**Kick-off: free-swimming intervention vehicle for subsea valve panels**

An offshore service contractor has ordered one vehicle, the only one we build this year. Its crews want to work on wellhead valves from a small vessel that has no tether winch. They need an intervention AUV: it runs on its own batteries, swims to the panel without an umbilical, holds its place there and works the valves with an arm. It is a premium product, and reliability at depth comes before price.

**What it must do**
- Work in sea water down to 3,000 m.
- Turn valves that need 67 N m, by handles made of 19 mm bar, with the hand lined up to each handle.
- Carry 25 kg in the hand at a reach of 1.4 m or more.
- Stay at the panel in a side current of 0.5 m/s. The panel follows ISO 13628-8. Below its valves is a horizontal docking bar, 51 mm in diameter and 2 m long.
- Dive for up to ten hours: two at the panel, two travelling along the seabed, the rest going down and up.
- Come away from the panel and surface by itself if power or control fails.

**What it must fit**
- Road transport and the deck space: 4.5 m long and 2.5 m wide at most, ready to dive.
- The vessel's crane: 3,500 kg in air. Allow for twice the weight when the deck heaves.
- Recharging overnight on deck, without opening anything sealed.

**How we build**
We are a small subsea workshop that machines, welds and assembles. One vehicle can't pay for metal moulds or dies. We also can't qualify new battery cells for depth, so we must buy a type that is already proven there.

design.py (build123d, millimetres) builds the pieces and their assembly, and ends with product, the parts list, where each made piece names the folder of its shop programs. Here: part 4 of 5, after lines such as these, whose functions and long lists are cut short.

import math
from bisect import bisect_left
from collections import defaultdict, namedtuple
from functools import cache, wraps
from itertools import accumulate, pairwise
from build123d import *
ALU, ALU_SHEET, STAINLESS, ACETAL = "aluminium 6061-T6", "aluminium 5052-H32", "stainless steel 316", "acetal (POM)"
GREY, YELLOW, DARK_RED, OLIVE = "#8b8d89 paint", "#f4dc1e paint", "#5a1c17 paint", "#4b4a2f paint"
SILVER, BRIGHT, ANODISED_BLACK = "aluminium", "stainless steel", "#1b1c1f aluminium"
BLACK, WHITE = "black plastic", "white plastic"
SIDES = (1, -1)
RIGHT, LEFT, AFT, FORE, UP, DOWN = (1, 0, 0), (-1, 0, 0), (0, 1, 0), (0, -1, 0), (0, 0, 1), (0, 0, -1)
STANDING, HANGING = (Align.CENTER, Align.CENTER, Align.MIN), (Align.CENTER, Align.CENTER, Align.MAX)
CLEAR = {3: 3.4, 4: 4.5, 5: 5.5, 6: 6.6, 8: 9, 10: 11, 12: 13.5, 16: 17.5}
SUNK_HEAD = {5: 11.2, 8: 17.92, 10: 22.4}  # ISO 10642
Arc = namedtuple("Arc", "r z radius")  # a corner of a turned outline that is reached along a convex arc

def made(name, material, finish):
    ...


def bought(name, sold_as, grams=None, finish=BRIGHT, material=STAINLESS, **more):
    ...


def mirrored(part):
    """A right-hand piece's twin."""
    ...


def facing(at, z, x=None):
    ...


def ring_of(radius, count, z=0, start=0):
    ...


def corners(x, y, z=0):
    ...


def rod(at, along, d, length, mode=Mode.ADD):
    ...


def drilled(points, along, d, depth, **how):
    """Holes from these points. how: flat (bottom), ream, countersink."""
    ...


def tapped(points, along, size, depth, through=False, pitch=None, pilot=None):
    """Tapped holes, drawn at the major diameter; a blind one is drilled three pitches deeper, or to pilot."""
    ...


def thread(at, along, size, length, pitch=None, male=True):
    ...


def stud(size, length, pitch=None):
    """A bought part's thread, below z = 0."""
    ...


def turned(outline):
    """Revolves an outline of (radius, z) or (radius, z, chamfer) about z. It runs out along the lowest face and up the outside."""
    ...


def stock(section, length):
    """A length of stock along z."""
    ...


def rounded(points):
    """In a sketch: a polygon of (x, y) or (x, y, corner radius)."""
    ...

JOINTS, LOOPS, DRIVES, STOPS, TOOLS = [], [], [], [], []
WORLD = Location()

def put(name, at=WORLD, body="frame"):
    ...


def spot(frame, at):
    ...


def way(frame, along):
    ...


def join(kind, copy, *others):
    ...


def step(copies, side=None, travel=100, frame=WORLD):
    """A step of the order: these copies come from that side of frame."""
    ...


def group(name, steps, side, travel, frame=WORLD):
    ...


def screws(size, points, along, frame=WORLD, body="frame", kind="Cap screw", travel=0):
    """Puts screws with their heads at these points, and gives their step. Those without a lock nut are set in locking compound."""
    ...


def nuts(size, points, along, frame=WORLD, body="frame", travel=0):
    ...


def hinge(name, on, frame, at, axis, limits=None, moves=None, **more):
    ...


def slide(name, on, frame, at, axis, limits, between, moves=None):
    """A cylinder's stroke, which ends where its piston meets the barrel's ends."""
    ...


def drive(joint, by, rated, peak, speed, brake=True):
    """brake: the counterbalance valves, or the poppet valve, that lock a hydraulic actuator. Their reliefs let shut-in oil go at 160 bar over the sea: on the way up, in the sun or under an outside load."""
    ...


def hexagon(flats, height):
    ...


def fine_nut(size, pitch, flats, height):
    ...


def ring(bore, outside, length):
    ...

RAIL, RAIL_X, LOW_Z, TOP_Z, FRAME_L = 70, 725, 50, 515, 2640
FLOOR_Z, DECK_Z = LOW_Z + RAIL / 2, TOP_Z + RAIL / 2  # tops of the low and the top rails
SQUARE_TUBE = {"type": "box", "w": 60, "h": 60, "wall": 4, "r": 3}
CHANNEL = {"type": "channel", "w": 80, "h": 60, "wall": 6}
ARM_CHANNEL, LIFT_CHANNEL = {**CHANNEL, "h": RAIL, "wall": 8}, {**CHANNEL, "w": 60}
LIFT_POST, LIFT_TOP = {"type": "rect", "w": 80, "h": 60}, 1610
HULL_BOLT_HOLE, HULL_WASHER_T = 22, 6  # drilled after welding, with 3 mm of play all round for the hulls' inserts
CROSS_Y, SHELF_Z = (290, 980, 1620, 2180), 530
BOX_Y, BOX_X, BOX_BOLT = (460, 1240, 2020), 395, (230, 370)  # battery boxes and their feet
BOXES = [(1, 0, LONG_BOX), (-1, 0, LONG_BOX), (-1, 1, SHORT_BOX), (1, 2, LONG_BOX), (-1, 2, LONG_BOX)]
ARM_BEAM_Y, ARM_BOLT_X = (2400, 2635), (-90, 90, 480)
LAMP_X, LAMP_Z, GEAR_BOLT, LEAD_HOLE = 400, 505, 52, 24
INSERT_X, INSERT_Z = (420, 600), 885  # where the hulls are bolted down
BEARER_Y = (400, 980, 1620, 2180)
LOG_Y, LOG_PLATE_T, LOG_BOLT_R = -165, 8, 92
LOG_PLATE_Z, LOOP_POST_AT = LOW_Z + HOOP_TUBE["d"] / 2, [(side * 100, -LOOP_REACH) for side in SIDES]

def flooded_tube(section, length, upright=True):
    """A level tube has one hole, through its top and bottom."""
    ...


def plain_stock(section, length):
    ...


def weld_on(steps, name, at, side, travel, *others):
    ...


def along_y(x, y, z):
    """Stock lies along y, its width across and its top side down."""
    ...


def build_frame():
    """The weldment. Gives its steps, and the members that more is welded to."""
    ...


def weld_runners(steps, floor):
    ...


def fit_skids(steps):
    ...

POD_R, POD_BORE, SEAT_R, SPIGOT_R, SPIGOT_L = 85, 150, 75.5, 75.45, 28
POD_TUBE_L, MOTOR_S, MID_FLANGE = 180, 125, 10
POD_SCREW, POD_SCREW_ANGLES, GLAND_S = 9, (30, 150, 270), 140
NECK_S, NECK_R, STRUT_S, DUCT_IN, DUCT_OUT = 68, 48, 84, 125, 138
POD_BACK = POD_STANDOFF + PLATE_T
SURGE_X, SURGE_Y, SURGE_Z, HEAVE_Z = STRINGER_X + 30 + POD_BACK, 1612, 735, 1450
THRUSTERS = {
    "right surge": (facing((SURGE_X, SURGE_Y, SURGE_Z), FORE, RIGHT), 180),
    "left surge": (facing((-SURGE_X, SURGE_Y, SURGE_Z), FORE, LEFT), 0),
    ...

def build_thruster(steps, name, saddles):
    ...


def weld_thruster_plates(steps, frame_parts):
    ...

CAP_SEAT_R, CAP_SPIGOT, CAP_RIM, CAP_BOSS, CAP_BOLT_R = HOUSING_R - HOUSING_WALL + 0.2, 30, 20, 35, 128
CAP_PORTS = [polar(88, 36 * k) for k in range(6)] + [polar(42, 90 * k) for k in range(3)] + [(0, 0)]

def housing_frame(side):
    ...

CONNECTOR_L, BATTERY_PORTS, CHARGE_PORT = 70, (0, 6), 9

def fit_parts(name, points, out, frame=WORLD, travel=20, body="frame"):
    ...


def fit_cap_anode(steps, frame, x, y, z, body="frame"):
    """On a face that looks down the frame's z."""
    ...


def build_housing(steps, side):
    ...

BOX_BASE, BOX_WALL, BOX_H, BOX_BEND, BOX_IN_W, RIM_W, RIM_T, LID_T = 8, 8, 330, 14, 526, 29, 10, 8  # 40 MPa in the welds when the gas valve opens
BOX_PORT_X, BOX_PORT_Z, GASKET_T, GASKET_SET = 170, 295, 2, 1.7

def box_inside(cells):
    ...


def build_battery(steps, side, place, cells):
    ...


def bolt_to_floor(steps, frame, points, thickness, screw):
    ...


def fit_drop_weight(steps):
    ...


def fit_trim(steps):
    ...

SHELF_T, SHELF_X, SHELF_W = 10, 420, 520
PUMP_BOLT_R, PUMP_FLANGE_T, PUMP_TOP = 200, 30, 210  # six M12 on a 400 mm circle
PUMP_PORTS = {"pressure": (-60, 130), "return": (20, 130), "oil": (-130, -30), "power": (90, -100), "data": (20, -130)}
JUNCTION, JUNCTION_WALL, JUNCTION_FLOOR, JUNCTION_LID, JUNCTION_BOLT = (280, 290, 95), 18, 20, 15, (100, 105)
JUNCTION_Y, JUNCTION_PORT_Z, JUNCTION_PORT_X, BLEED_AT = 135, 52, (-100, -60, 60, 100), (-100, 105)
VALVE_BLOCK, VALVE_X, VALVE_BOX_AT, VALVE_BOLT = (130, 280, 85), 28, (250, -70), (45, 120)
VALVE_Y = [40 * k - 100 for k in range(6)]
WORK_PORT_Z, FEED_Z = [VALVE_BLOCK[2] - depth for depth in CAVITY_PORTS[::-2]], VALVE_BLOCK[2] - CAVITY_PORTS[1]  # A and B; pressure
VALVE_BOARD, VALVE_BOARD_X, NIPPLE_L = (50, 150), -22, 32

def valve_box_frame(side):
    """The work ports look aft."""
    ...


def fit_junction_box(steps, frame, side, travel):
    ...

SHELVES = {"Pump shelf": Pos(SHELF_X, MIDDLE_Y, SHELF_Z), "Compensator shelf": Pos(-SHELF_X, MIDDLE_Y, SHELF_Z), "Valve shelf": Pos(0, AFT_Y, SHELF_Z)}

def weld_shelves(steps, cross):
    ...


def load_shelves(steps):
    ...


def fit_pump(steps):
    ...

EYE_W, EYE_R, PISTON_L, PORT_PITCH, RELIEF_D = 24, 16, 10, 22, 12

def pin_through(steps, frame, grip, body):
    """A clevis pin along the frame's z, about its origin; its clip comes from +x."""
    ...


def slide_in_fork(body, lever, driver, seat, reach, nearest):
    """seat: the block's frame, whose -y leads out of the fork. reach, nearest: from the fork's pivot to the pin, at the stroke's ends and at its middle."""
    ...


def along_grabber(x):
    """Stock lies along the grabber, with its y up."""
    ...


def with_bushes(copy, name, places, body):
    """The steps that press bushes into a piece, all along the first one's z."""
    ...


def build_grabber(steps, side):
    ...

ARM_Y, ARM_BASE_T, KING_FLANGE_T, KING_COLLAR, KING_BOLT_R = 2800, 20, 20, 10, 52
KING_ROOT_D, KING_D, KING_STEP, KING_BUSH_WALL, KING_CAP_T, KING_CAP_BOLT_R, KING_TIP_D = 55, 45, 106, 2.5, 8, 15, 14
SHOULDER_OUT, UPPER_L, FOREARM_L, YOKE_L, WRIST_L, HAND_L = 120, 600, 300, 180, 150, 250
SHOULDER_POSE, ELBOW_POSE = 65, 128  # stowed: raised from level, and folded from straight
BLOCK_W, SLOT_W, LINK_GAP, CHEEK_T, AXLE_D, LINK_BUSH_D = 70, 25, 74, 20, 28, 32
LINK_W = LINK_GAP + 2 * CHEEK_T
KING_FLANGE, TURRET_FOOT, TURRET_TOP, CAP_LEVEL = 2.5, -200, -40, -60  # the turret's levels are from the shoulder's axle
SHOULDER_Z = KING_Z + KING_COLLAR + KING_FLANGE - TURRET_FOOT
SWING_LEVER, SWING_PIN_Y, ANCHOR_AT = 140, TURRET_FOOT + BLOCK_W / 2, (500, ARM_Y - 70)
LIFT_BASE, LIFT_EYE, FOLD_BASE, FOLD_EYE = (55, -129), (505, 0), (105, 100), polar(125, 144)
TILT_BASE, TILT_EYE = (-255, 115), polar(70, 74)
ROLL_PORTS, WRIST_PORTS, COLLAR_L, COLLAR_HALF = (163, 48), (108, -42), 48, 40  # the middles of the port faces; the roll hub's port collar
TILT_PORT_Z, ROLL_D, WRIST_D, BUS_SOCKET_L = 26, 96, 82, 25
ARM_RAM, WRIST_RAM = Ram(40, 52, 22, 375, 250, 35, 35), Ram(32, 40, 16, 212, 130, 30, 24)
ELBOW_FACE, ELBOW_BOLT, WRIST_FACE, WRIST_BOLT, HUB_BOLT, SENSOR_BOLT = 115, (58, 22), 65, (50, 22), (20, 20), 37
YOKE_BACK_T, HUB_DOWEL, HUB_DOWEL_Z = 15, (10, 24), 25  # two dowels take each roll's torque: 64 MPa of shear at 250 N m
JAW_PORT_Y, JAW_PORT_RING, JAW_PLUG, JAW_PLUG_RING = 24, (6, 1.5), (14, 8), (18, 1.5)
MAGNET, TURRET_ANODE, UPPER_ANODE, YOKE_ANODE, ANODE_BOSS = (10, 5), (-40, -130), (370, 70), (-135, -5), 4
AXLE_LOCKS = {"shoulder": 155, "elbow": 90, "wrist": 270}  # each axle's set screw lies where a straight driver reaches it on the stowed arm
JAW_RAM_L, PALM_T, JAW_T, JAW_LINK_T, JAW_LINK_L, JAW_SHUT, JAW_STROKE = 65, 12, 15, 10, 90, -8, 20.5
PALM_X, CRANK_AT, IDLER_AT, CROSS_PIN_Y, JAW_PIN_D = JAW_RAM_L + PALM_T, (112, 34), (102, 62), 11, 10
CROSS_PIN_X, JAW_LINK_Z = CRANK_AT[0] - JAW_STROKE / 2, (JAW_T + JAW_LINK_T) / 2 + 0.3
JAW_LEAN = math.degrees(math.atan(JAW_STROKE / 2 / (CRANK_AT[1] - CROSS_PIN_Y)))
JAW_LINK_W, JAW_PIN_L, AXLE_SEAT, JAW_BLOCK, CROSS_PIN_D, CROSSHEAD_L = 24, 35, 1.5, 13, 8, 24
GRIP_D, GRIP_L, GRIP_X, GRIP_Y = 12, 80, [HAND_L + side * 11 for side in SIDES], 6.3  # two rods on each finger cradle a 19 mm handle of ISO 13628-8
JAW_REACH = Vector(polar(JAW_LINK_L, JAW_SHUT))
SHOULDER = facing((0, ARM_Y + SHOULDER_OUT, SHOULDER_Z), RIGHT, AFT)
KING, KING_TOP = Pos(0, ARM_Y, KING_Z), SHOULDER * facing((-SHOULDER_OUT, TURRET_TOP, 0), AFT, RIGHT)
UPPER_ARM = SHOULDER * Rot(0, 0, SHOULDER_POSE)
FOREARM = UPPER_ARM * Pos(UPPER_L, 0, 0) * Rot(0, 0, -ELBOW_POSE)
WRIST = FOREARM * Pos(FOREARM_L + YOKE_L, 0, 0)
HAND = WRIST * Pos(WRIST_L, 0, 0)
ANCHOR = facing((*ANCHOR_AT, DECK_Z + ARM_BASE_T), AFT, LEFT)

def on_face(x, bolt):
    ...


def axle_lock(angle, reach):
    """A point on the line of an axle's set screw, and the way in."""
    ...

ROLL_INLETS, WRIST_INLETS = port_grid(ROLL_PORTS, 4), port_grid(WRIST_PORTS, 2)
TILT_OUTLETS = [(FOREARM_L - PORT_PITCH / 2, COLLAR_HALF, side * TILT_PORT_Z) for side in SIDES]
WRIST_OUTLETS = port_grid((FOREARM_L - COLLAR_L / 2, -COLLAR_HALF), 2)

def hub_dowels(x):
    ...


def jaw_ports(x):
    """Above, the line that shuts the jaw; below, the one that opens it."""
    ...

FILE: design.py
def fit_dowels(steps, hub, frame, body):
    """frame: the hub's face."""
    steps.append(fit_parts("Dowel pin {}x{}".format(*HUB_DOWEL), hub_dowels(-HUB_DOWEL[1] / 2), RIGHT, frame, body=body))
    join("press", hub, *steps[-1]["put"])


def fit_sensor(steps, frame, body):
    steps += [step(put("Angle sensor", frame, body), UP, 15, frame), screws("M5x16", [(side * SENSOR_BOLT, 0, 6) for side in SIDES], DOWN, frame, body)]


def with_magnet(copy, at, body):
    """The steps that glue a sensor's magnet into the end of a pin."""
    magnet = put("Sensor magnet", at * Pos(0, 0, -MAGNET[1]), body)
    join("glue", magnet, copy)
    return [step(copy), step(magnet, UP, 10, at)]


def fit_axle(steps, name, frame, block_body, cheek_body, bend):
    """frame: the block's. bend: the turn from there to the cheeks."""
    far = frame * Rot(180, 0, 0)
    steps += [*group(f"{name} axle", with_magnet(put("Axle", far * Rot(0, 0, -90 - AXLE_LOCKS[name]), block_body), far * Pos(0, 0, LINK_W / 2 - 0.5), block_body), UP, LINK_W + 5, far),
              screws("M8x12", *axle_lock(AXLE_LOCKS[name], AXLE_D / 2 - 0.02 - AXLE_SEAT + 12), frame, block_body, "Set screw", 100)]
    fit_sensor(steps, far * Pos(0, 0, LINK_W / 2) * Rot(0, 0, -bend), cheek_body)


def weld_link(frame, body, cheek_name, tie, axles, pins):
    """Two cheeks on a tie, with their pin bosses and bushes."""
    steps = [step(tie)]
    for side in SIDES:
        inner = frame * Pos(0, 0, side * LINK_GAP / 2) * Rot(90 - 90 * side, 0, 0)
        steps.append(step(cheek := put(cheek_name, frame * Pos(0, 0, side * (LINK_GAP + CHEEK_T) / 2), body), UP, 20, inner))
        join("weld", cheek, tie)
        for x, y in pins:
            steps.append(step(boss := put("Pin boss", inner * Pos(x, side * y, (SLOT_W - LINK_GAP) / 2), body), (0, 1 if y else -1, 0), 100, frame))
            join("weld", boss, cheek)
        for x in axles:
            steps.append({"put": [bush := put("Link bush", inner * Pos(x, 0, 0), body)], "path": [way(inner, (0, 0, -CHEEK_T - 5)), way(frame, (0, -100, 0))]})
            join("press", bush, cheek)
    return steps


def fit_ram(steps, joint, kind, base, eye, on, moves, grips, axis=UP):
    """A cylinder between the pins at two frames; it comes from the side of its ports. Gives its barrel and rod."""
    size, span = ARM_RAM if kind == "Arm" else WRIST_RAM, eye.position - base.position
    frame = facing(base.position, way(base, axis), span)
    tip = frame * Pos(span.length, 0, 0)
    pair = [put(f"{kind} barrel", frame, f"{joint} barrel"), put(f"{kind} rod", tip, f"{joint} rod")]
    steps.append(step(pair, AFT, 150, frame))
    pin_through(steps, frame * Rot(0, 0, 90), grips[0], on)
    pin_through(steps, tip * Rot(0, 0, 90), grips[1], moves)
    hinge(f"{joint} barrel", on, frame, (0, 0, 0), UP)
    slide(f"{joint} rod", f"{joint} barrel", frame, (size.closed - size.nose, 0, 0), RIGHT, (size.closed - span.length, size.closed + size.stroke - span.length), None)
    LOOPS.append({"between": [f"{joint} rod", moves], "at": spot(tip, (0, 0, 0)), "axis": way(tip, UP)})
    RAM_PORTS[joint] = frame * Pos(size.tail + 8 + PORT_PITCH, size.outside / 2 + 12, 0)
    return pair

RAM_PORTS = {}


def jaw_pivots(frame):
    return [frame * Pos(*at, -JAW_T / 2) for at in (CRANK_AT, IDLER_AT)]


def build_finger(frame, body):
    bench = [step(finger := put("Jaw finger", frame, body)), step(rods := [put("Grip rod", frame * Pos(x, GRIP_Y, -GRIP_L / 2), body) for x in GRIP_X], FORE, 20, frame)]
    join("weld", finger, *rods)
    return bench + with_bushes(finger, "Jaw bush", jaw_pivots(frame * Pos(JAW_REACH)), body)[1:]


def build_hand(steps):
    ram = [put("Jaw barrel", HAND, "hand"), put("Jaw rod", HAND, "jaw")]
    palm = put("Palm", HAND * along_grabber(JAW_RAM_L), "hand")
    bench, halves = [step(palm)], {"upper": HAND, "lower": HAND * Rot(180, 0, 0)}
    for frame in halves.values():
        bench.append(step(lug := put("Palm lug", frame, "hand"), RIGHT, 20, frame))
        join("weld", lug, palm)
        bench += with_bushes(lug, "Jaw bush", jaw_pivots(frame), "hand")[1:]
    seat = -0.3 * JAW_PORT_RING[1]
    steps += [fit_parts("Port O-ring", jaw_ports(seat), RIGHT, HAND, 10, "hand"), fit_parts("Plug O-ring", [(seat, 0, 0)], RIGHT, HAND, 10, "hand"),
              step(ram, RIGHT, 30, HAND), *group("palm", bench, RIGHT, 50, HAND), screws("M8x90", on_face(PALM_X, HUB_BOLT), LEFT, HAND, "hand"),
              step(put("Crosshead", HAND * along_grabber(CROSS_PIN_X - CROSSHEAD_L / 2), "jaw"), RIGHT, 50, HAND)]
    slide("jaw", "hand", HAND, (JAW_RAM_L, 0, 0), RIGHT, (0, JAW_STROKE), ram)
    drive("jaw", ram, 8000, 8800, 10)
    for name, frame in halves.items():
        shoe, seat = f"{name} jaw block", frame * Pos(CROSS_PIN_X, CROSS_PIN_Y, 0) * Rot(0, 0, -JAW_LEAN)
        pin = put(f"Dowel pin {CROSS_PIN_D}x{JAW_PIN_L}", seat * Pos(0, 0, -JAW_PIN_L / 2), shoe)
        blocks = [put("Jaw block", seat * Rot(0, turn, 0) * Pos(0, 0, JAW_LINK_Z - JAW_LINK_T / 2), shoe) for turn in (0, 180)]
        steps += [*group(shoe, [step(pin), step(blocks[0], UP, 15, seat)], UP, 45, seat), step(blocks[1], DOWN, 15, seat)]
        join("press", pin, *blocks)
        finger = f"{name} jaw finger"
        for kind, at in (("crank", CRANK_AT), ("idler", IDLER_AT)):
            body, root = f"{name} jaw {kind}", frame * Pos(at)
            links = [put(f"Jaw {kind}", root * Pos(0, 0, side * JAW_LINK_Z), body) for side in SIDES]
            pins = [put(f"Dowel pin {JAW_PIN_D}x{JAW_PIN_L}", root * Pos(JAW_REACH * k) * Pos(0, 0, -JAW_PIN_L / 2), body) for k in (0, 1)]
            steps += group(body, [step(links[0]), step(pins, UP, 45, root)], UP, 45, root)
            if kind == "crank":
                steps += group(finger, build_finger(frame, finger), DOWN, 90, root)
            steps.append(step(links[1], DOWN, 20, root))
            for link in links:
                join("press", link, *pins)
            hinge(body, "hand", root, (0, 0, 0), UP)
        hinge(finger, f"{name} jaw crank", frame, JAW_REACH + CRANK_AT, UP)
        LOOPS.append({"between": [f"{name} jaw idler", finger], "at": spot(frame, JAW_REACH + IDLER_AT), "axis": way(frame, UP)})
        slide_in_fork(shoe, f"{name} jaw crank", "jaw", seat, math.hypot(JAW_STROKE / 2, CRANK_AT[1] - CROSS_PIN_Y), CRANK_AT[1] - CROSS_PIN_Y)
    TOOLS.append({"on": palm, "at": spot(HAND, (HAND_L, 0, 0)), "payload_kg": 25})


def fit_arm_base(steps):
    bolts = [(x, y) for x in ARM_BOLT_X for y in ARM_BEAM_Y]
    bench = [step(base := put("Arm base", Pos(0, 0, DECK_Z)))]
    weld_on(bench, "Swing anchor", ANCHOR, UP, 20, base)
    post = with_magnet(pin := put("Kingpin", KING), KING_TOP * Pos(0, 0, -1), "frame")
    weld_on(post, "Kingpin flange", KING, DOWN, 30, pin)
    bench += [*group("kingpin", post, UP, 20), screws("M12x40", ring_of(KING_BOLT_R, 6, -KING_FLANGE_T - ARM_BASE_T), UP, KING)]
    steps += [*group("arm base", bench, AFT, 600), screws("M16x50", [(x, y, DECK_Z + ARM_BASE_T) for x, y in bolts], DOWN), nuts(16, [(x, y, DECK_Z - ARM_CHANNEL["wall"]) for x, y in bolts], DOWN, travel=80)]


def build_arm(steps):
    """From the turret out. A cylinder's rated torque is its pull, and its peak its push, on the shortest lever of the range."""
    bench = [step(turret := put("Turret", SHOULDER, "turret"))]
    for name, level, inward in (("Root bush", TURRET_FOOT, AFT), ("King bush", CAP_LEVEL, FORE)):
        seat = SHOULDER * facing((-SHOULDER_OUT, level, 0), inward)
        bench.append(step(bush := put(name, seat, "turret"), DOWN, 60, seat))
        join("press", bush, turret)
    cap = Pos(0, ARM_Y, SHOULDER_Z + CAP_LEVEL + KING_FLANGE + 0.2)
    steps += [*group("turret", bench, UP, 180), step(put("King cap", cap), UP, 25), screws("M6x20", ring_of(KING_CAP_BOLT_R, 3, KING_CAP_T), DOWN, cap, travel=35)]
    fit_sensor(steps, KING_TOP, "turret")
    hinge("shoulder yaw", "frame", KING, (0, 0, KING_COLLAR), UP, (-60, 60), "turret", after={"shoulder pitch": -40})  # it leaves the gap between the hulls first
    level = SHOULDER_Z + SWING_PIN_Y
    drive("shoulder yaw", fit_ram(steps, "swing", "Arm", Pos(*ANCHOR_AT, level), Pos(0, ARM_Y - SWING_LEVER, level), "frame", "turret", (BLOCK_W, BLOCK_W)), 850, 1230, 20)

    box = put("Upper arm box", UPPER_ARM, "upper arm")
    steps += group("upper arm", weld_link(UPPER_ARM, "upper arm", "Upper arm cheek", box, (0, UPPER_L), (LIFT_EYE, FOLD_BASE)), RIGHT, 150, UPPER_ARM)
    fit_axle(steps, "shoulder", SHOULDER, "turret", "upper arm", SHOULDER_POSE)
    hinge("shoulder pitch", "turret", SHOULDER, (0, 0, 0), UP, (-45 - SHOULDER_POSE, 75 - SHOULDER_POSE), "upper arm")
    drive("shoulder pitch", fit_ram(steps, "lift", "Arm", SHOULDER * Pos(LIFT_BASE), UPPER_ARM * Pos(LIFT_EYE), "turret", "upper arm", (BLOCK_W, LINK_W), DOWN), 850, 1220, 20)

    roll = [put("Roll case", FOREARM, "forearm"), put("Roll hub", FOREARM, "yoke")]
    bench = [step(put("Elbow block", FOREARM, "forearm")), step(roll, RIGHT, 20, FOREARM), screws("M10x30", on_face(ELBOW_FACE + 15, ELBOW_BOLT), LEFT, FOREARM, "forearm"),
             fit_parts("Small nipple", ROLL_INLETS, AFT, FOREARM, body="forearm"), fit_parts("Small nipple", TILT_OUTLETS, AFT, FOREARM, body="yoke"),
             fit_parts("Small nipple", WRIST_OUTLETS, FORE, FOREARM, body="yoke")]
    fit_dowels(bench, roll[1], FOREARM * Pos(FOREARM_L, 0, 0), "yoke")
    steps += group("forearm", bench, RIGHT, 200, UPPER_ARM)
    fit_axle(steps, "elbow", FOREARM, "forearm", "upper arm", ELBOW_POSE)
    hinge("elbow", "upper arm", FOREARM, (0, 0, 0), UP, (ELBOW_POSE - 130, ELBOW_POSE), "forearm")
    drive("elbow", fit_ram(steps, "fold", "Arm", UPPER_ARM * Pos(FOLD_BASE), FOREARM * Pos(FOLD_EYE), "upper arm", "forearm", (LINK_W, BLOCK_W)), 530, 760, 25)

    back = put("Yoke back", WRIST * along_grabber(-YOKE_L), "yoke")
    steps += [*group("yoke", weld_link(WRIST, "yoke", "Yoke cheek", back, (0,), (TILT_BASE,)), RIGHT, 130, WRIST), screws("M8x30", on_face(YOKE_BACK_T - YOKE_L, HUB_BOLT), LEFT, WRIST, "yoke", travel=250)]
    hinge("forearm roll", "forearm", FOREARM, (FOREARM_L, 0, 0), RIGHT, (-135, 135), "yoke")
    drive("forearm roll", roll, 200, 250, 40)

    spin = [put("Wrist case", WRIST, "wrist"), put("Wrist hub", WRIST, "hand")]
    bench = [step(put("Wrist block", WRIST, "wrist")), step(spin, RIGHT, 20, WRIST), screws("M8x25", on_face(WRIST_FACE + 12, WRIST_BOLT), LEFT, WRIST, "wrist"),
             fit_parts("Small nipple", WRIST_INLETS, FORE, WRIST, body="wrist")]
    fit_dowels(bench, spin[1], HAND, "hand")
    steps += group("wrist", bench, RIGHT, 100, WRIST)
    fit_axle(steps, "wrist", WRIST, "wrist", "yoke", 0)
    hinge("wrist pitch", "yoke", WRIST, (0, 0, 0), UP, (-60, 60), "wrist")
    drive("wrist pitch", fit_ram(steps, "tilt", "Wrist", WRIST * Pos(TILT_BASE), WRIST * Pos(TILT_EYE), "yoke", "wrist", (LINK_W, BLOCK_W)), 280, 370, 40)
    hinge("wrist roll", "wrist", HAND, (0, 0, 0), RIGHT, None, "hand")
    drive("wrist roll", spin, 150, 190, 60)
    build_hand(steps)
    # the bushes part each link from the frame's anodes, so each has its own
    for body, frame, at, face in (("turret", SHOULDER, TURRET_ANODE, BLOCK_W / 2), ("upper arm", UPPER_ARM, UPPER_ANODE, LINK_W / 2), ("yoke", WRIST, YOKE_ANODE, LINK_W / 2),
                                  ("forearm", FOREARM * Rot(180, 0, 0), (ROLL_PORTS[0], 0), ROLL_D / 2 + ANODE_BOSS), ("wrist", WRIST * Rot(180, 0, 0), (WRIST_PORTS[0], 0), WRIST_D / 2 + ANODE_BOSS)):
        fit_cap_anode(steps, frame, *at, -face, body)


# ---------------------------------------------------------------- the channel between the hulls: lift point, masts, decks and sensors
LIFT_BEAM, SPOOL_Z, SPOOL_L, SPOOL_D = {"type": "rect", "w": 50, "h": 80}, 1530, 70, 50
SLING_BOLT_D, SLING_BOLT_L, KEEPER_T, KEEPER_DROP = 30, 280, 8, 95  # spool, keeper, spacer and post close all round a sling
GRILLE_T, GRILLE_BEND, GRILLE_TAB, GRILLE_BOLT, GRILLE_Z = 3, 3, (70, 45), (22, 30), HEAVE_Z + 10
SPINE, DECK_T, DECK_W = {"type": "rect", "w": 80, "h": 20}, 10, 370
Deck = namedtuple("Deck", "mast start end top screws leads")
NOSE_DECK, TAIL_DECK = Deck(BEARER_Y[0], 325, 900, 1540, (345, 560, 860), (455, 700)), Deck(BEARER_Y[3], 1950, 2400, 1600, (2110, 2370), (2015, 2270))
MODEM_Y, MODEM_Z, MODEM_DISC_T, MODEM_BOLT_R, GUARD_TOP, GUARD_RING_T = 420, 1765, 20, 62, 1930, 5
LOW_ROD_R, HIGH_ROD_R, GUARD_R = 82, 113, 122
# place along the deck, and half the distance between the two screws
DECK_GEAR = {"Beacon": (NOSE_DECK, 700, 114), "Flasher": (TAIL_DECK, 2015, 54), "Radio": (TAIL_DECK, 2270, 70)}
BOX_SHELF_Z, BOX_SHELF_Y, SONAR_BOLTS = 1395, 30, [(side * 160, y) for side in SIDES for y in (50, 105)]
GAUGE_AT = (-110, 1725, 1400)
# the docking camera and sonar stand under the arm, level with the claws, between the lanes by which the batteries leave
SENSOR_Y, SENSOR_W, CAMERA_Z, LEDGE_Z, LEDGE_L, SONAR_OUT, SONAR_LEAD_Z = ARM_BEAM_Y[1] + ARM_CHANNEL["w"] / 2, 150, 410, 250, 105, 55, 335
NOSE_BOX = Pos(0, BOX_SHELF_Y + JUNCTION[1] / 2, BOX_SHELF_Z)
SENSOR_PLATE, SONAR_LEDGE = facing((0, SENSOR_Y, 0), AFT, LEFT), facing((0, SENSOR_Y, LEDGE_Z), DOWN, LEFT)
DOCKING_GEAR = [("Camera", SENSOR_PLATE * Pos(0, CAMERA_Z, 0)), ("Docking sonar", SONAR_LEDGE * Pos(0, SONAR_OUT, 0)), *[("Lamp", SENSOR_PLATE * Pos(side * LAMP_X, LAMP_Z, 0)) for side in SIDES]]
LOG = Pos(0, LOG_Y, LOG_PLATE_Z + LOG_PLATE_T)


@made("Lift post", ALU, GREY)
def make_lift_post():
    half, spool = LIFT_POST["w"] / 2, SPOOL_Z - SHELF_Z
    with BuildPart() as post:
        stock(LIFT_POST, LIFT_TOP - SHELF_Z)
        drilled([(half, 0, spool)], LEFT, SLING_BOLT_D + 1, 2 * half)
        for side in SIDES:
            tapped([(side * half, 0, spool - KEEPER_DROP)], (-side, 0, 0), 12, 26)
        tapped([(side * GRILLE_BOLT[0], -LIFT_POST["h"] / 2, GRILLE_Z + GRILLE_BOLT[1] - SHELF_Z) for side in SIDES], AFT, 8, 20)
    return post.part


@made("Lift beam", ALU, GREY)
def make_lift_beam():  # solid, so that it makes a portal with the posts for a wire that pulls fore or aft
    return plain_stock(LIFT_BEAM, BEARER_Y[2] - BEARER_Y[1] - LIFT_POST["h"])


@made("Sling keeper", STAINLESS, BRIGHT)
def make_sling_keeper():
    with BuildPart() as keeper:
        with BuildSketch():
            rounded([(-48, 40, 38), (-16, -KEEPER_DROP - 18, 15), (16, -KEEPER_DROP - 18, 15), (48, 40, 38)])
            Circle((SLING_BOLT_D + 1) / 2, mode=Mode.SUBTRACT)
            with Locations((0, -KEEPER_DROP)):
                Circle(CLEAR[12] / 2, mode=Mode.SUBTRACT)
        extrude(amount=KEEPER_T)
    return keeper.part


@made("Keeper spacer", STAINLESS, BRIGHT)
def make_keeper_spacer():
    return plain_stock({"type": "tube", "d": 20, "wall": 3}, SPOOL_L)


@made("Heave grille", STAINLESS, BRIGHT)
def make_heave_grille():  # it lies on the duct's rim and keeps a slack sling out of the propeller
    (wide, high), r = GRILLE_TAB, GRILLE_BEND + GRILLE_T
    with BuildPart() as grille:
        with BuildSketch():
            Circle(DUCT_OUT - 2)
            Circle(DUCT_IN - 2, mode=Mode.SUBTRACT)
            with GridLocations(30, 0, 8, 1):
                Rectangle(4, 2 * DUCT_OUT)
            Rectangle(2 * DUCT_OUT, 6)
            Circle(DUCT_OUT - 2, mode=Mode.INTERSECT)
        extrude(amount=GRILLE_T)
        with BuildSketch(Plane.YZ):
            rounded([(DUCT_IN, 0), (POD_BACK, 0, r), (POD_BACK, high), (POD_BACK - GRILLE_T, high), (POD_BACK - GRILLE_T, GRILLE_T, GRILLE_BEND), (DUCT_IN, GRILLE_T)])
        extrude(amount=wide / 2, both=True)
        for side in SIDES:
            rod((side * GRILLE_BOLT[0], POD_BACK, GRILLE_BOLT[1]), FORE, CLEAR[8], GRILLE_T, Mode.SUBTRACT)
    return grille.part


@made("Sling spool", STAINLESS, BRIGHT)
def make_sling_spool():
    r, bore = SPOOL_D / 2, (SLING_BOLT_D + 1) / 2
    with BuildPart() as spool:
        turned([(bore, 0), (r + 10, 0, 0.5), (r + 10, 5), (r, 5), (r, SPOOL_L - 5), (r + 10, SPOOL_L - 5), (r + 10, SPOOL_L, 0.5), (bore, SPOOL_L)])
    return spool.part


@bought("Sling bolt", "hexagon bolt ISO 4014 M30 x 280, A4-80", 1780)
def make_sling_bolt():
    with BuildPart() as bolt:
        hexagon(46, 18.7)
        Cylinder(SLING_BOLT_D / 2, SLING_BOLT_L, align=HANGING)
        thread((0, 0, -SLING_BOLT_L), UP, SLING_BOLT_D, 85, 3.5)
    return bolt.part


@bought("Sling nut", "self-locking hexagon nut DIN 985 M30, A4-80", 210)
def make_sling_nut():
    return fine_nut(SLING_BOLT_D, 3.5, 46, 30)


@bought("Grommet", "split rubber cable grommet 8 x 24 x 30", 14, "black rubber", "rubber NBR")
def make_grommet():
    return ring(8.2, LEAD_HOLE + 0.4, DECK_T + SPINE["h"])


def spine_z(deck):
    return deck.top - DECK_T - SPINE["h"]


@made("Nose mast", ALU, GREY)
def make_nose_mast():
    return flooded_tube(SQUARE_TUBE, spine_z(NOSE_DECK) - INSERT_Z)


@made("Tail mast", ALU, GREY)
def make_tail_mast():
    return flooded_tube(SQUARE_TUBE, spine_z(TAIL_DECK) - INSERT_Z)


def spine(deck, end):
    with BuildPart() as bar:
        stock(SPINE, end - deck.start)
        tapped([(0, -SPINE["h"] / 2, y - deck.start) for y in deck.screws], AFT, 8, SPINE["h"], through=True)
        drilled([(0, -SPINE["h"] / 2, y - deck.start) for y in deck.leads], AFT, LEAD_HOLE, SPINE["h"])
    return bar.part


@made("Nose spine", ALU, GREY)
def make_nose_spine():
    return spine(NOSE_DECK, BEARER_Y[1] - LIFT_POST["h"] / 2)


@made("Tail spine", ALU, GREY)
def make_tail_spine():
    return spine(TAIL_DECK, TAIL_DECK.end)


def deck_plate(deck, holes):
    with BuildPart() as plate:
        with BuildSketch():
            with Locations((0, (deck.start + deck.end) / 2)):
                RectangleRounded(DECK_W, deck.end - deck.start, 15)
            with Locations(*[(0, y) for y in deck.leads]):
                Circle(LEAD_HOLE / 2, mode=Mode.SUBTRACT)
        extrude(amount=-DECK_T)
        drilled([(0, y, 0) for y in deck.screws], DOWN, CLEAR[8], DECK_T, countersink=SUNK_HEAD[8])
        drilled([(side * bolt, y, 0) for on, y, bolt in DECK_GEAR.values() if on is deck for side in SIDES], DOWN, CLEAR[6], DECK_T)
        if holes:
            drilled(holes, DOWN, CLEAR[5], DECK_T)
    return plate.part


@made("Nose deck", ACETAL, WHITE)
def make_nose_deck():
    return deck_plate(NOSE_DECK, [(x, MODEM_Y + y, 0) for x, y, _ in ring_of(LOW_ROD_R, 4, 0, 45)])


@made("Tail deck", ACETAL, WHITE)
def make_tail_deck():
    return deck_plate(TAIL_DECK, [])


def guard_ring(radius):
    with BuildPart() as hoop:
        with BuildSketch():
            Circle(radius + 9)
            Circle(radius - 9, mode=Mode.SUBTRACT)
            with PolarLocations(radius, 4, 45):
                Circle(3, mode=Mode.SUBTRACT)
        extrude(amount=GUARD_RING_T)
    return hoop.part


def guard_rod(length):
    with BuildPart() as post:
        stock({"type": "round", "d": 10}, length)
        tapped([(0, 0, 0)], UP, 5, 14)
        tapped([(0, 0, length)], DOWN, 5, 14)
    return post.part


@made("Guard foot", STAINLESS, BRIGHT)
def make_guard_foot():
    return guard_ring(LOW_ROD_R)


@made("Guard ring", STAINLESS, BRIGHT)
def make_guard_ring():
    return guard_ring(HIGH_ROD_R)


@made("Low guard rod", STAINLESS, BRIGHT)
def make_low_guard_rod():
    return guard_rod(MODEM_Z - NOSE_DECK.top - GUARD_RING_T)


@made("High guard rod", STAINLESS, BRIGHT)
def make_high_guard_rod():
    return guard_rod(GUARD_TOP - MODEM_Z - MODEM_DISC_T)


@made("Modem baffle", ACETAL, BLACK)
def make_modem_baffle():
    with BuildPart() as disc:
        with BuildSketch():
            Circle(GUARD_R)
            Circle(51, mode=Mode.SUBTRACT)
        extrude(amount=MODEM_DISC_T)
        drilled(ring_of(LOW_ROD_R, 4, 0, 45) + ring_of(HIGH_ROD_R, 4, 0, 45), UP, CLEAR[5], MODEM_DISC_T)
        tapped(ring_of(MODEM_BOLT_R, 4, MODEM_DISC_T), DOWN, 5, MODEM_DISC_T, through=True)
    return disc.part


def foot(bolt):
    with BuildSketch() as plate:
        SlotOverall(2 * bolt + 20, 40)
        with Locations((bolt, 0), (-bolt, 0)):
            Circle(CLEAR[6] / 2, mode=Mode.SUBTRACT)
    extrude(plate.sketch, 8)


def instrument(outline, bolt):
    """A turned body on a foot with two screws; its socket points down through the plate."""
    with BuildPart() as part:
        foot(bolt)
        turned([(0, -40), (9, -40), (9, 0), *outline])
    return part.part


def knob(outline):
    with BuildPart() as part:
        turned(outline)
    return part.part


MODEM, BEACON = "acoustic modem transducer, 3000 m", "acoustic positioning transponder with satellite antenna, 24 V 10 W, with its own battery for 30 days"
FLASHER, RADIO = "xenon recovery flasher, 24 V 3 W, with its own battery for 7 days and a surface switch", "UHF radio modem 9.6 kbit/s with whip antenna, 24 V 5 W"


@bought("Modem head", MODEM, 2200, "black rubber", "phenolic laminate")
def make_modem_head():
    with BuildPart() as head:
        turned([(0, 0), (70, 0), (70, 6), (50, 6), (50, 115, 6), (0, 115)])
        drilled(ring_of(MODEM_BOLT_R, 4), UP, CLEAR[5], 6)
    return head.part


@bought("Modem body", MODEM, 2400)
def make_modem_body():
    return knob([(0, -160), (10, -160), (10, -140), (15, -140), (15, -120), (44, -120, 6), (44, -95), (50, -95), (50, -70), (44, -70), (44, -45), (50, -45), (50, 0), (0, 0)])


@bought("Beacon", BEACON, 8500, OLIVE, ALU)
def make_beacon():
    return instrument([(92, 0), (92, 150), (104, 150), (104, 172, 2), (0, 172)], DECK_GEAR["Beacon"][2])


@bought("Beacon dome", BEACON, 1400, WHITE, ACETAL)
def make_beacon_dome():
    return knob([(0, 172), (92, 172), (92, 195, 3), (80, 195), (80, 245, 14), (0, 245)])


@bought("Flasher", FLASHER, 1700, "#d8d8d2 paint", ALU)
def make_flasher():
    return instrument([(42, 0), (42, 72), (46, 72), (46, 135), (42, 135), (42, 165), (48, 165), (48, 176), (42, 176), (42, 195, 3), (0, 195)], DECK_GEAR["Flasher"][2])


@bought("Flasher lens", FLASHER, 200, "#23252b plastic", "PC")
def make_flasher_lens():
    return knob([(0, 195), (34, 195), (34, 255, 6), (0, 255)])


@bought("Radio", RADIO, 2800, OLIVE, ALU)
def make_radio():
    return instrument([(52, 0), (52, 150), (60, 150), (60, 180, 4), (0, 180)], DECK_GEAR["Radio"][2])


@bought("Radio whip", RADIO, 250, "#d5dbc3 plastic", "PC")
def make_radio_whip():
    return knob([(0, 180), (22, 180), (20, 350), (11, 362), (9, 390, 3), (0, 390)])


@bought("Depth gauge", "quartz depth gauge 3000 m, 24 V 1 W", 1500)
def make_depth_gauge():
    return instrument([(35, 0), (35, 160), (38, 160), (38, 200, 4), (0, 200)], GEAR_BOLT)


@bought("Camera", "subsea docking camera 3000 m, 110 degrees wide in water, 24 V 5 W", 1400, ANODISED_BLACK, ALU)
def make_camera():
    return instrument([(36, 0), (36, 110), (40, 110), (40, 140, 2), (30, 140), (30, 134), (0, 134)], GEAR_BOLT)


@bought("Docking sonar", "scanning docking sonar 675 kHz, 3000 m, 24 V 12 W", 1800, BLACK, ALU)
def make_docking_sonar():
    return instrument([(40, 0), (40, 110), Arc(0, 150, 40)], GEAR_BOLT)


@bought("Lamp", "subsea floodlamp 24 V 50 W, 3000 m", 600, SILVER, ALU)
def make_lamp():
    return instrument([(26, 0), (26, 45), (40, 75), (40, 95, 2), (33, 95), (33, 91), (0, 91)], GEAR_BOLT)


@bought("Obstacle sonar", "forward-looking obstacle sonar 3000 m, 24 V 25 W", 9000, BLACK, ALU)
def make_obstacle_sonar():
    with BuildPart() as sonar:
        with BuildSketch(Plane.XY.offset(-8)):
            rounded([(-180, 120, 10), (-180, -85, 50), (180, -85, 50), (180, 120, 10)])
        extrude(amount=-87)
        chamfer(sonar.faces().sort_by(Axis.Z)[0].edges(), 8)
        for x, y in SONAR_BOLTS:
            rod((x, y, 0), DOWN, 20, 8)
        rod((80, 120, -55), AFT, 20, 35)
        tapped([(x, y, 0) for x, y in SONAR_BOLTS], DOWN, 8, 16)
    return sonar.part


@bought("Doppler log", "Doppler velocity log 600 kHz, 3000 m, 24 V 8 W", 6500, "#8f9a8c paint", ALU)
def make_doppler_log():
    with BuildPart() as log:
        turned([(0, -45), (45, -45), (74, -30), (74, 0), (102, 0), (102, 12, 1), (76, 12), (76, 92, 6), (10, 92), (10, 125), (0, 125)])
        drilled(ring_of(LOG_BOLT_R, 4, 0, 45), UP, CLEAR[6], 12)
    return log.part


def bracket(outline, holes, taps=(), leads=()):
    with BuildPart() as plate:
        with BuildSketch():
            rounded(outline)
            for (x, y), d in [*holes, *[(at, LEAD_HOLE) for at in leads]]:
                with Locations((x, y)):
                    Circle(d / 2, mode=Mode.SUBTRACT)
        extrude(amount=-SHELF_T)
        if taps:
            tapped([(x + side * GEAR_BOLT, y, 0) for x, y in taps for side in SIDES], DOWN, 6, SHELF_T, through=True)
    return plate.part


@made("Box shelf", ALU, GREY)
def make_box_shelf():
    back = NOSE_DECK.mast - SQUARE_TUBE["w"] / 2
    feet = [((x, NOSE_BOX.position.Y + y), 8) for x, y, _ in corners(*JUNCTION_BOLT)]
    return bracket([(-175, BOX_SHELF_Y, 8), (175, BOX_SHELF_Y, 8), (175, 300, 20), (30, back), (-30, back), (-175, 300, 20)], feet + [(at, CLEAR[8]) for at in SONAR_BOLTS])


@made("Shelf gusset", ALU, GREY)
def make_shelf_gusset():
    return bracket([(0, 0), (0, -160), (20, -160), (230, -20), (230, 0)], [])


@made("Gauge bracket", ALU, GREY)
def make_gauge_bracket():
    x, y, _ = GAUGE_AT
    root = BEARER_Y[2] + LIFT_POST["h"] / 2
    return bracket([(20, root), (20, y, 20), (x + 60, y + 45, 20), (x - 68, y + 45, 15), (x - 68, y - 45, 15), (-20, root)], [], [(x, y)], [(x, y)])


@made("Sensor plate", ALU, GREY)
def make_sensor_plate():
    half, top = SENSOR_W / 2, DECK_Z - ARM_CHANNEL["h"]
    return bracket([(-half, LOW_Z - 15), (half, LOW_Z - 15), (half, top), (-half, top)], [], [(0, CAMERA_Z)], [(0, CAMERA_Z), (0, SONAR_LEAD_Z)])


@made("Sonar ledge", ALU, GREY)
def make_sonar_ledge():  # the sonar hangs head down, and sweeps a level plane under the grabbers
    half = SENSOR_W / 2
    return bracket([(-half, 0), (half, 0), (half, LEDGE_L, 25), (-half, LEDGE_L, 25)], [], [(0, SONAR_OUT)], [(0, SONAR_OUT)])


def weld_sensor_plate(steps, end_tube, arm_beam):
    plate = weld_on(steps, "Sensor plate", SENSOR_PLATE, AFT, 100, end_tube, arm_beam)
    weld_on(steps, "Sonar ledge", SONAR_LEDGE, AFT, 100, plate)


def weld_channel(steps, bearers, posts):
    weld_on(steps, "Lift beam", along_y(0, BEARER_Y[1] + LIFT_POST["h"] / 2, LIFT_TOP - LIFT_BEAM["h"] / 2), UP, 100, *posts)
    masts = {}
    for name, deck, bearer, more in zip(("Nose", "Tail"), (NOSE_DECK, TAIL_DECK), bearers, (posts[:1], [])):
        masts[name] = weld_on(steps, f"{name} mast", Pos(0, deck.mast, INSERT_Z), UP, 100, bearer)
        weld_on(steps, f"{name} spine", along_y(0, deck.start, spine_z(deck) + SPINE["h"] / 2), UP, 150, masts[name], *more)
    box_shelf = weld_on(steps, "Box shelf", Pos(0, 0, BOX_SHELF_Z), FORE, 100, masts["Nose"])
    weld_on(steps, "Shelf gusset", facing((-SHELF_T / 2, NOSE_DECK.mast - SQUARE_TUBE["w"] / 2, BOX_SHELF_Z - SHELF_T), LEFT, FORE), FORE, 100, masts["Nose"], box_shelf)
    weld_on(steps, "Gauge bracket", Pos(0, 0, GAUGE_AT[2]), AFT, 100, posts[1])


def fit_instrument(steps, names, frame, bolt, screw="M6x16"):
    steps += [step([put(name, frame) for name in names], UP, 60, frame), screws(screw, [(side * bolt, 0, 8) for side in SIDES], DOWN, frame, travel=150)]


def fit_modem(steps):
    deck, baffle = Pos(0, MODEM_Y, NOSE_DECK.top), Pos(0, MODEM_Y, MODEM_Z)
    low, high = ring_of(LOW_ROD_R, 4, 0, 45), ring_of(HIGH_ROD_R, 4, 0, 45)

    def lifted(points, z):
        return [(x, y, z) for x, y, _ in points]

    steps += [step(put("Guard foot", deck), UP, 20), fit_parts("Low guard rod", lifted(low, GUARD_RING_T), UP, deck), screws("M5x25", lifted(low, -DECK_T), UP, deck),
              step(put("Modem baffle", baffle), UP, 20), screws("M5x30", lifted(low, MODEM_DISC_T), DOWN, baffle),
              step([put(name, baffle * Pos(0, 0, MODEM_DISC_T)) for name in ("Modem head", "Modem body")], UP, 210), screws("M5x20", ring_of(MODEM_BOLT_R, 4, MODEM_DISC_T + 6), DOWN, baffle),
              fit_parts("High guard rod", lifted(high, MODEM_DISC_T), UP, baffle), screws("M5x30", high, UP, baffle),
              step(put("Guard ring", Pos(0, MODEM_Y, GUARD_TOP)), UP, 20), screws("M5x16", lifted(high, GUARD_TOP + GUARD_RING_T - MODEM_Z), DOWN, baffle)]


def fit_channel(steps):
    fit_junction_box(steps, NOSE_BOX, FORE, 400)
    steps += [step(put("Obstacle sonar", Pos(0, 0, BOX_SHELF_Z - SHELF_T)), FORE, 300), screws("M8x25", [(x, y, BOX_SHELF_Z) for x, y in SONAR_BOLTS], DOWN)]
    for name, deck in (("Nose", NOSE_DECK), ("Tail", TAIL_DECK)):
        steps += [step(put(f"{name} deck", Pos(0, 0, deck.top)), UP, 100), screws("M8x25", [(0, y, deck.top) for y in deck.screws], DOWN, kind="Countersunk screw")]
    steps.append(step(grommet := put("Grommet", Pos(0, NOSE_DECK.leads[0], spine_z(NOSE_DECK))), UP, 40))
    join("press", grommet, "Nose deck-1")
    fit_modem(steps)
    for (name, (deck, y, bolt)), top in zip(DECK_GEAR.items(), ("Beacon dome", "Flasher lens", "Radio whip")):
        fit_instrument(steps, (name, top), Pos(0, y, deck.top), bolt, "M6x30")
        steps.append(nuts(6, [(side * bolt, y, deck.top - DECK_T) for side in SIDES], DOWN, travel=20))
    fit_instrument(steps, ["Depth gauge"], Pos(GAUGE_AT), GEAR_BOLT)
    for name, seat in DOCKING_GEAR:
        fit_instrument(steps, [name], seat, GEAR_BOLT)
    steps += [step(put("Doppler log", LOG), UP, 250), screws("M6x20", ring_of(LOG_BOLT_R, 4, 12, 45), DOWN, LOG)]
    grille = Pos(0, BEARER_Y[2] - LIFT_POST["h"] / 2 - POD_BACK, GRILLE_Z)
    steps += [step(put("Heave grille", grille), RIGHT, 300), screws("M8x20", [(side * GRILLE_BOLT[0], POD_BACK - GRILLE_T, GRILLE_BOLT[1]) for side in SIDES], AFT, grille)]
    reach = LIFT_POST["w"] / 2 + SPOOL_L + KEEPER_T
    for y in BEARER_Y[1:3]:
        for side in SIDES:
            face = facing((side * LIFT_POST["w"] / 2, y, SPOOL_Z), (side, 0, 0), (0, side, 0))
            steps += [step([put("Sling spool", face), put("Keeper spacer", face * Pos(0, -KEEPER_DROP, 0))], UP, 20, face), step(put("Sling keeper", face * Pos(0, 0, SPOOL_L)), UP, 20, face),
                      screws("M12x100", [(0, -KEEPER_DROP, SPOOL_L + KEEPER_T)], DOWN, face)]
        steps += [fit_parts("Sling bolt", [(reach, y, SPOOL_Z)], RIGHT, travel=SLING_BOLT_L + 5), fit_parts("Sling nut", [(-reach, y, SPOOL_Z)], LEFT, travel=50)]


# ---------------------------------------------------------------- hulls
HULL_IN, HULL_RIDGE, HULL_OUT = 194, 345, 1055  # inner wall, highest line, flank
HULL_BELLY, HULL_WAIST, HULL_TOP = 900, 1220, 1640
HULL_NOSE, HULL_TAIL = -260, 2950
# run and fullness of each rounding: at the nose, then at the tail
ROUND_IN, ROUND_OUT = (220, 2.6, 170, 2.6), (700, 2, 760, 2.4)
ROUND_BELLY, ROUND_TOP = (630, 1.8, 600, 2.8), (1550, 2.4, 500, 2.3)
FULLNESS = {1: (3.2, 4.4), -1: (4.4, 3.2)}  # of the outer and the inner quarter, above and below the waist
SHOULDER_FALL, HULL_DRAFT = 0.6, 0.035
BITE_Y, BITE_HALF, BITE_DEPTH, BITE_RIDGE = 1415, 360, 205, 125  # room for the heave thruster's wash
SKIN = 5
SEAM, BOND, CORE_RELIEF = 0.2, 0.2, 1.8  # glue lines; the skin beds on the core's crown and belly, and polyurethane glue fills the relief at the steep walls
HULL_ROWS, OUTER_POINTS, INNER_POINTS = 90, 12, 8
INSERT_D, INSERT_L = 40, 120
INSERT_AT = [(INSERT_X[0], y) for y in BEARER_Y] + [(INSERT_X[1], y) for y in BEARER_Y[1:3]]
EYE_AT = [(600, 590, 1568), (600, 2025, 1592)]  # the tops of the inserts for each hull's two rope eyes


def hull_spot(y, up, inner, turn):
    """The hull's surface at y, above (up 1) or below (-1) the waist, in the outer or inner quarter, from the waist (turn 0) to the ridge (turn 1)."""
    def closing(run_nose, full_nose, run_tail, full_tail):
        ends = ((y - HULL_NOSE) / run_nose, full_nose), ((HULL_TAIL - y) / run_tail, full_tail)
        return math.prod((1 - (1 - min(d, 1)) ** n) ** (1 / n) for d, n in ends)

    def crown(u):
        return (1 - u ** outer_n) ** (1 / outer_n) * (1 - SHOULDER_FALL * u ** 1.6 * (up > 0))

    def corner(n, angle):
        radius = (abs(math.cos(angle)) ** n + abs(math.sin(angle)) ** n) ** (-1 / n)
        return abs(radius * math.cos(angle)), radius * math.sin(angle)

    outer_n, inner_n = FULLNESS[up]
    high = (HULL_TOP - HULL_WAIST) * closing(*ROUND_TOP) if up > 0 else (HULL_BELLY - HULL_WAIST) * closing(*ROUND_BELLY)
    wide = (HULL_OUT - HULL_RIDGE) * closing(*ROUND_OUT)
    bite = max(1 - abs((y - BITE_Y) / BITE_HALF) ** 3.5, 0) ** 2
    ridge = BITE_RIDGE * bite
    if inner:
        u, v = corner(inner_n, turn * math.pi / 2)
        narrow = (HULL_RIDGE - HULL_IN) * closing(*ROUND_IN) + ridge - BITE_DEPTH * bite
        x = ridge - u * (narrow - HULL_DRAFT * abs(high) * v)
        return Vector(HULL_RIDGE + x, y, HULL_WAIST + high * v * crown(max(x, 0) / wide))
    u, v = corner(outer_n, turn * math.atan2((1 - (ridge / wide) ** outer_n) ** (1 / outer_n), ridge / wide))
    v *= 1 - SHOULDER_FALL * u ** 1.6 * (up > 0)
    return Vector(HULL_RIDGE + u * wide - HULL_DRAFT * abs(high) * v * (u - ridge / wide), y, HULL_WAIST + high * v)


@cache
def hull_stations():
    """Where the sections lie: closer together where the surface turns faster."""
    count = 1200
    fine = [HULL_NOSE + 1 + (HULL_TAIL - HULL_NOSE - 2) * (1 - math.cos(math.pi * i / count)) / 2 for i in range(count + 1)]
    lines = [[b - a for a, b in pairwise(hull_spot(y, *line) for y in fine)] for line in ((1, 0, 0), (1, 0, 1), (1, 1, 0), (-1, 0, 1))]
    turning = [max(math.sqrt(c[i].length * ((c[i].normalized() - c[max(i - 1, 0)].normalized()).length + c[i].length / 2e4)) for c in lines) for i in range(count)]
    run = [0, *accumulate(turning)]
    return [fine[min(bisect_left(run, run[-1] * i / HULL_ROWS), count)] for i in range(HULL_ROWS + 1)]


@cache
def hull_rows(up, depth, relief=0):
    """Half sections, so deep under the surface and by the relief deeper where it is steep or bitten, from the flank over the ridge to the inner wall."""
    def spot(y, inner, turn):
        along = hull_spot(y + 0.1, up, inner, turn) - hull_spot(y - 0.1, up, inner, turn)
        across = hull_spot(y, up, inner, min(turn + 0.002, 1)) - hull_spot(y, up, inner, max(turn - 0.002, 0))
        normal = along.cross(across).normalized() * up * (-1 if inner else 1)
        normal = normal if turn else Vector(normal.X, normal.Y).normalized()
        steep = 1 if abs(y - BITE_Y) < BITE_HALF and inner else 1 - normal.Z ** 12
        at = hull_spot(y, up, inner, turn) - (depth + relief * steep) * normal
        return Vector(at.X, ends.get(y, at.Y), at.Z)

    stations = hull_stations()
    ends = {stations[0]: stations[0] + depth + relief, stations[-1]: stations[-1] - depth - relief}
    turns = [(0, k / OUTER_POINTS) for k in range(OUTER_POINTS)] + [(1, 1 - k / INNER_POINTS) for k in range(INNER_POINTS + 1)]
    return [[spot(y, *turn) for turn in turns] for y in stations]


def arcs(points):
    return [Edge.make_three_point_arc(*points[i:i + 3]) for i in range(0, len(points) - 1, 2)]

@cache
def hull_half(up, depth=0, past=0):
    """The body above or below the waist, so deep under the surface; it runs so far past the waist."""
    drop = Vector(0, 0, -up * past)
    rows = [[row[0] + drop, *row[1:-1], row[-1] + drop] for row in hull_rows(up, depth)]
    return Solid.make_loft([Wire([*arcs(row), Edge.make_line(row[-1], row[0])]) for row in rows], ruled=True)


def insert_holes():
    drilled([(x, y, INSERT_Z) for x, y in INSERT_AT], UP, INSERT_D + 1, INSERT_L / 3, flat=True)


@made("Right hull top", "ASA", YELLOW)
def make_right_hull_top():
    with BuildPart() as shell:
        add(hull_half(1, 0, -SEAM / 2))
        add(hull_half(1, SKIN, 0.3), mode=Mode.SUBTRACT)
        drilled(EYE_AT, DOWN, INSERT_D + 1, INSERT_L / 3, flat=True)
    return shell.part


@made("Right hull bottom", "ASA", YELLOW)
def make_right_hull_bottom():
    with BuildPart() as shell:
        add(hull_half(-1, 0, -SEAM / 2))
        add(hull_half(-1, SKIN, 0.3), mode=Mode.SUBTRACT)
        insert_holes()
    return shell.part


@made("Left hull top", "ASA", YELLOW)
def make_left_hull_top():
    return mirrored(make_right_hull_top())


@made("Left hull bottom", "ASA", YELLOW)
def make_left_hull_bottom():
    return mirrored(make_right_hull_bottom())


SYNTACTIC = "syntactic foam float for 3000 m, 450 kg/m3: cured and pressure-tested blocks that the foam's maker bonds and machines"
CORE_GRAMS = 1325 * 450  # litres of a stock grade; the trim weights take up its scatter of 3%


@bought("Right hull core", f"{SYNTACTIC}, right hand", CORE_GRAMS, "cream plastic", "epoxy resin")
def make_right_hull_core():
    rings = [top[:-1] + bottom[:0:-1] + top[:1] for top, bottom in zip(*(hull_rows(up, SKIN + BOND, CORE_RELIEF) for up in SIDES))]
    with BuildPart() as core:
        add(Solid.make_loft([Wire(arcs(ring)) for ring in rings], ruled=True))
        drilled([(x, y, INSERT_Z) for x, y in INSERT_AT], UP, INSERT_D + BOND, INSERT_L, flat=True)
        drilled(EYE_AT, DOWN, INSERT_D + BOND, INSERT_L, flat=True)
    return core.part


@bought("Left hull core", f"{SYNTACTIC}, left hand", CORE_GRAMS, "cream plastic", "epoxy resin")
def make_left_hull_core():
    return mirrored(make_right_hull_core())


@made("Hull insert", ALU, SILVER)
def make_hull_insert():
    r = INSERT_D / 2
    with BuildPart() as insert:
        turned([(0, 0), (r, 0, 1), (r, INSERT_L, 1), (0, INSERT_L)])
        tapped([(0, 0, 0)], UP, 16, 36)
    return insert.part


@bought("Rope eye", "low round stainless pad eye 40 x 22 on an M16 stud", 120)
def make_rope_eye():  # the handling lines pass through it; its insert takes a lifting eye when the hull comes off
    with BuildPart() as eye:
        with Locations(facing((0, 0, 4), RIGHT)):
            Torus(14, 4)
        split(bisect_by=Plane.XY.offset(1))
        rod((0, 0, 0), UP, 40, 4)
        stud(16, 27)
    return eye.part


@bought("Hull washer", "heavy washer DIN 7349 M16, 17 x 40 x 6", 48)
def make_hull_washer():
    return ring(17, 40, HULL_WASHER_T)


def build_hulls(steps):
    for side, hand in zip(SIDES, ("Right", "Left")):
        bottom, top, core = (put(f"{hand} hull {part}") for part in ("bottom", "top", "core"))
        feet = [(side * x, y, INSERT_Z) for x, y in INSERT_AT]
        eyes = [(side * x, y, z) for x, y, z in EYE_AT]
        inserts, eye_inserts = [put("Hull insert", Pos(at)) for at in feet], [put("Hull insert", facing(at, DOWN)) for at in eyes]
        join("glue", core, bottom, top, *inserts, *eye_inserts)
        join("glue", top, bottom)
        lay_up = [step(core), step(inserts, DOWN, INSERT_L + 10), step(eye_inserts, UP, INSERT_L + 10), step(bottom, DOWN, 360), step(top, UP, 440),
                  step([put("Rope eye", Pos(at)) for at in eyes], UP, 30)]
        steps += group(f"{hand.lower()} hull", lay_up, UP, 1200)
        for bearer in BEARER_Y:
            seats = [(x, y, z - CHANNEL["wall"]) for x, y, z in feet if y == bearer]
            bolts = screws("M16x40", [(x, y, z - HULL_WASHER_T) for x, y, z in seats], UP, travel=100)
            past_compensator = {"put": bolts["put"], "path": [[0, 0, -100], [side * 50, 0, 0]]}
            steps += [fit_parts("Hull washer", seats, DOWN, travel=100), past_compensator if bearer == BEARER_Y[1] else bolts]


# ---------------------------------------------------------------- assembly
ORDER, FRAME = build_frame()
weld_shelves(ORDER, FRAME["cross"])
weld_runners(ORDER, FRAME["floor"])
weld_channel(ORDER, FRAME["bearers"], FRAME["lift posts"])
POD_SADDLES = weld_thruster_plates(ORDER, FRAME)
fit_skids(ORDER)
load_shelves(ORDER)
fit_pump(ORDER)
for side, place, cells in BOXES:
    bolt_to_floor(ORDER, build_battery(ORDER, side, place, cells), corners(*BOX_BOLT), BOX_BASE, "M8x25")
fit_drop_weight(ORDER)
fit_trim(ORDER)
for side in SIDES:
    build_housing(ORDER, side)
    build_grabber(ORDER, side)
fit_arm_base(ORDER)
for name, saddles in POD_SADDLES.items():
    build_thruster(ORDER, name, saddles)
build_arm(ORDER)
fit_channel(ORDER)
build_hulls(ORDER)


# ---------------------------------------------------------------- laying cables and hoses
CABLES = []


def run(body, corners, frame=WORLD):
    """A stretch that is tied to one body."""
    return body, [Vector(spot(frame, at)) for at in corners]


def lay(d, finish, *runs):
    """Corners are rounded; from one run to the next the cable hangs free. Its ties, lugs and tees are left undrawn"""
    through = []
    for body, points in runs:
        legs = [b - a for a, b in pairwise(points)]
        marks = [(points[0], legs[0])]
        for k, (before, after) in enumerate(pairwise(legs)):
            room = min(before.length / (1 if k == 0 else 2), after.length / (1 if k == len(legs) - 2 else 2))
            cut = min(5 * d * math.tan(math.radians(before.get_angle(after)) / 2) + d, room)
            marks += [(points[k + 1] - before.normalized() * cut, before), (points[k + 1] + after.normalized() * cut, after)]
        marks.append((points[-1], legs[-1]))
        marks = [mark for k, mark in enumerate(marks) if k == 0 or (mark[0] - marks[k - 1][0]).length > 1]
        through += [[body, [round(v, 1) for v in at], [round(v, 3) for v in along.normalized()]] for at, along in marks]
    CABLES.append({"d": d, "finish": finish, "through": through})


def route(d, finish, *corners):
    lay(d, finish, run("frame", corners))


POWER, SIGNAL, HOSE, OIL = "black rubber", "#27407c rubber", "#1d1d1f rubber", "#c9b873 rubber"
PORT_Z, LANE_X, LANE_Z, UNDER_HULLS, OVER_VALVES = FLOOR_Z + BOX_BASE + BOX_PORT_Z, 772, 562, 862, 858


def cap_port(side, k, turn_y):
    """Into a housing's connector, from the corner ahead of it."""
    x, y, z = spot(housing_frame(side), (*CAP_PORTS[k], -CAP_BOSS - CONNECTOR_L))
    return [(x, turn_y, z), (x, y, z)]


def lane(side, k, y):
    """From y, forward along the top of the hoops and down at the nose."""
    x, z, turn_y = side * (LANE_X + 15 * (k % 4)), LANE_Z + 15 * (k // 4), 85 - 15 * (k // 4)
    return [(x, y, z), (x, turn_y, z), (x, turn_y, 465)]


def box_port(side, place, end, oil=False, drop=230):
    """Out of an elbow on a battery box, and down."""
    cells = next(cells for *where, cells in BOXES if where == [side, place])
    x, y = side * (BOX_X + BOX_PORT_X * (-1 if oil else 1)), BOX_Y[place] + end * (box_inside(cells) / 2 + BOX_WALL + 22)
    return [(x, y, PORT_Z - (35 if oil else 45)), (x, y, drop)]


def gland(name, reach=60):
    mount, clock = THRUSTERS[name]
    return [spot(mount * Rot(0, 0, clock), (0, POD_R + 21 + k * reach, MOTOR_S + GLAND_S)) for k in (0, 1)]


def pump_port(name, z=825):
    x, y, top = spot(SHELVES["Pump shelf"], (*PUMP_PORTS[name], PUMP_TOP + 20))
    return [(x, y, top), (x, y, z)]


def junction_port(frame, k, reach=80):
    return [spot(frame, (JUNCTION_PORT_X[k], JUNCTION[1] / 2 + CONNECTOR_L + out, JUNCTION_PORT_Z)) for out in (reach, 0)]


def valve_spot(side, at):
    return spot(SHELVES["Valve shelf"] * valve_box_frame(side), at)


def work_port(side, valve, line):
    """Valves count from the vehicle's middle outward."""
    return [valve_spot(side, (VALVE_BLOCK[0] / 2 + NIPPLE_L + out, -side * VALVE_Y[valve], WORK_PORT_Z[line])) for out in (0, 55 - 10 * line)]
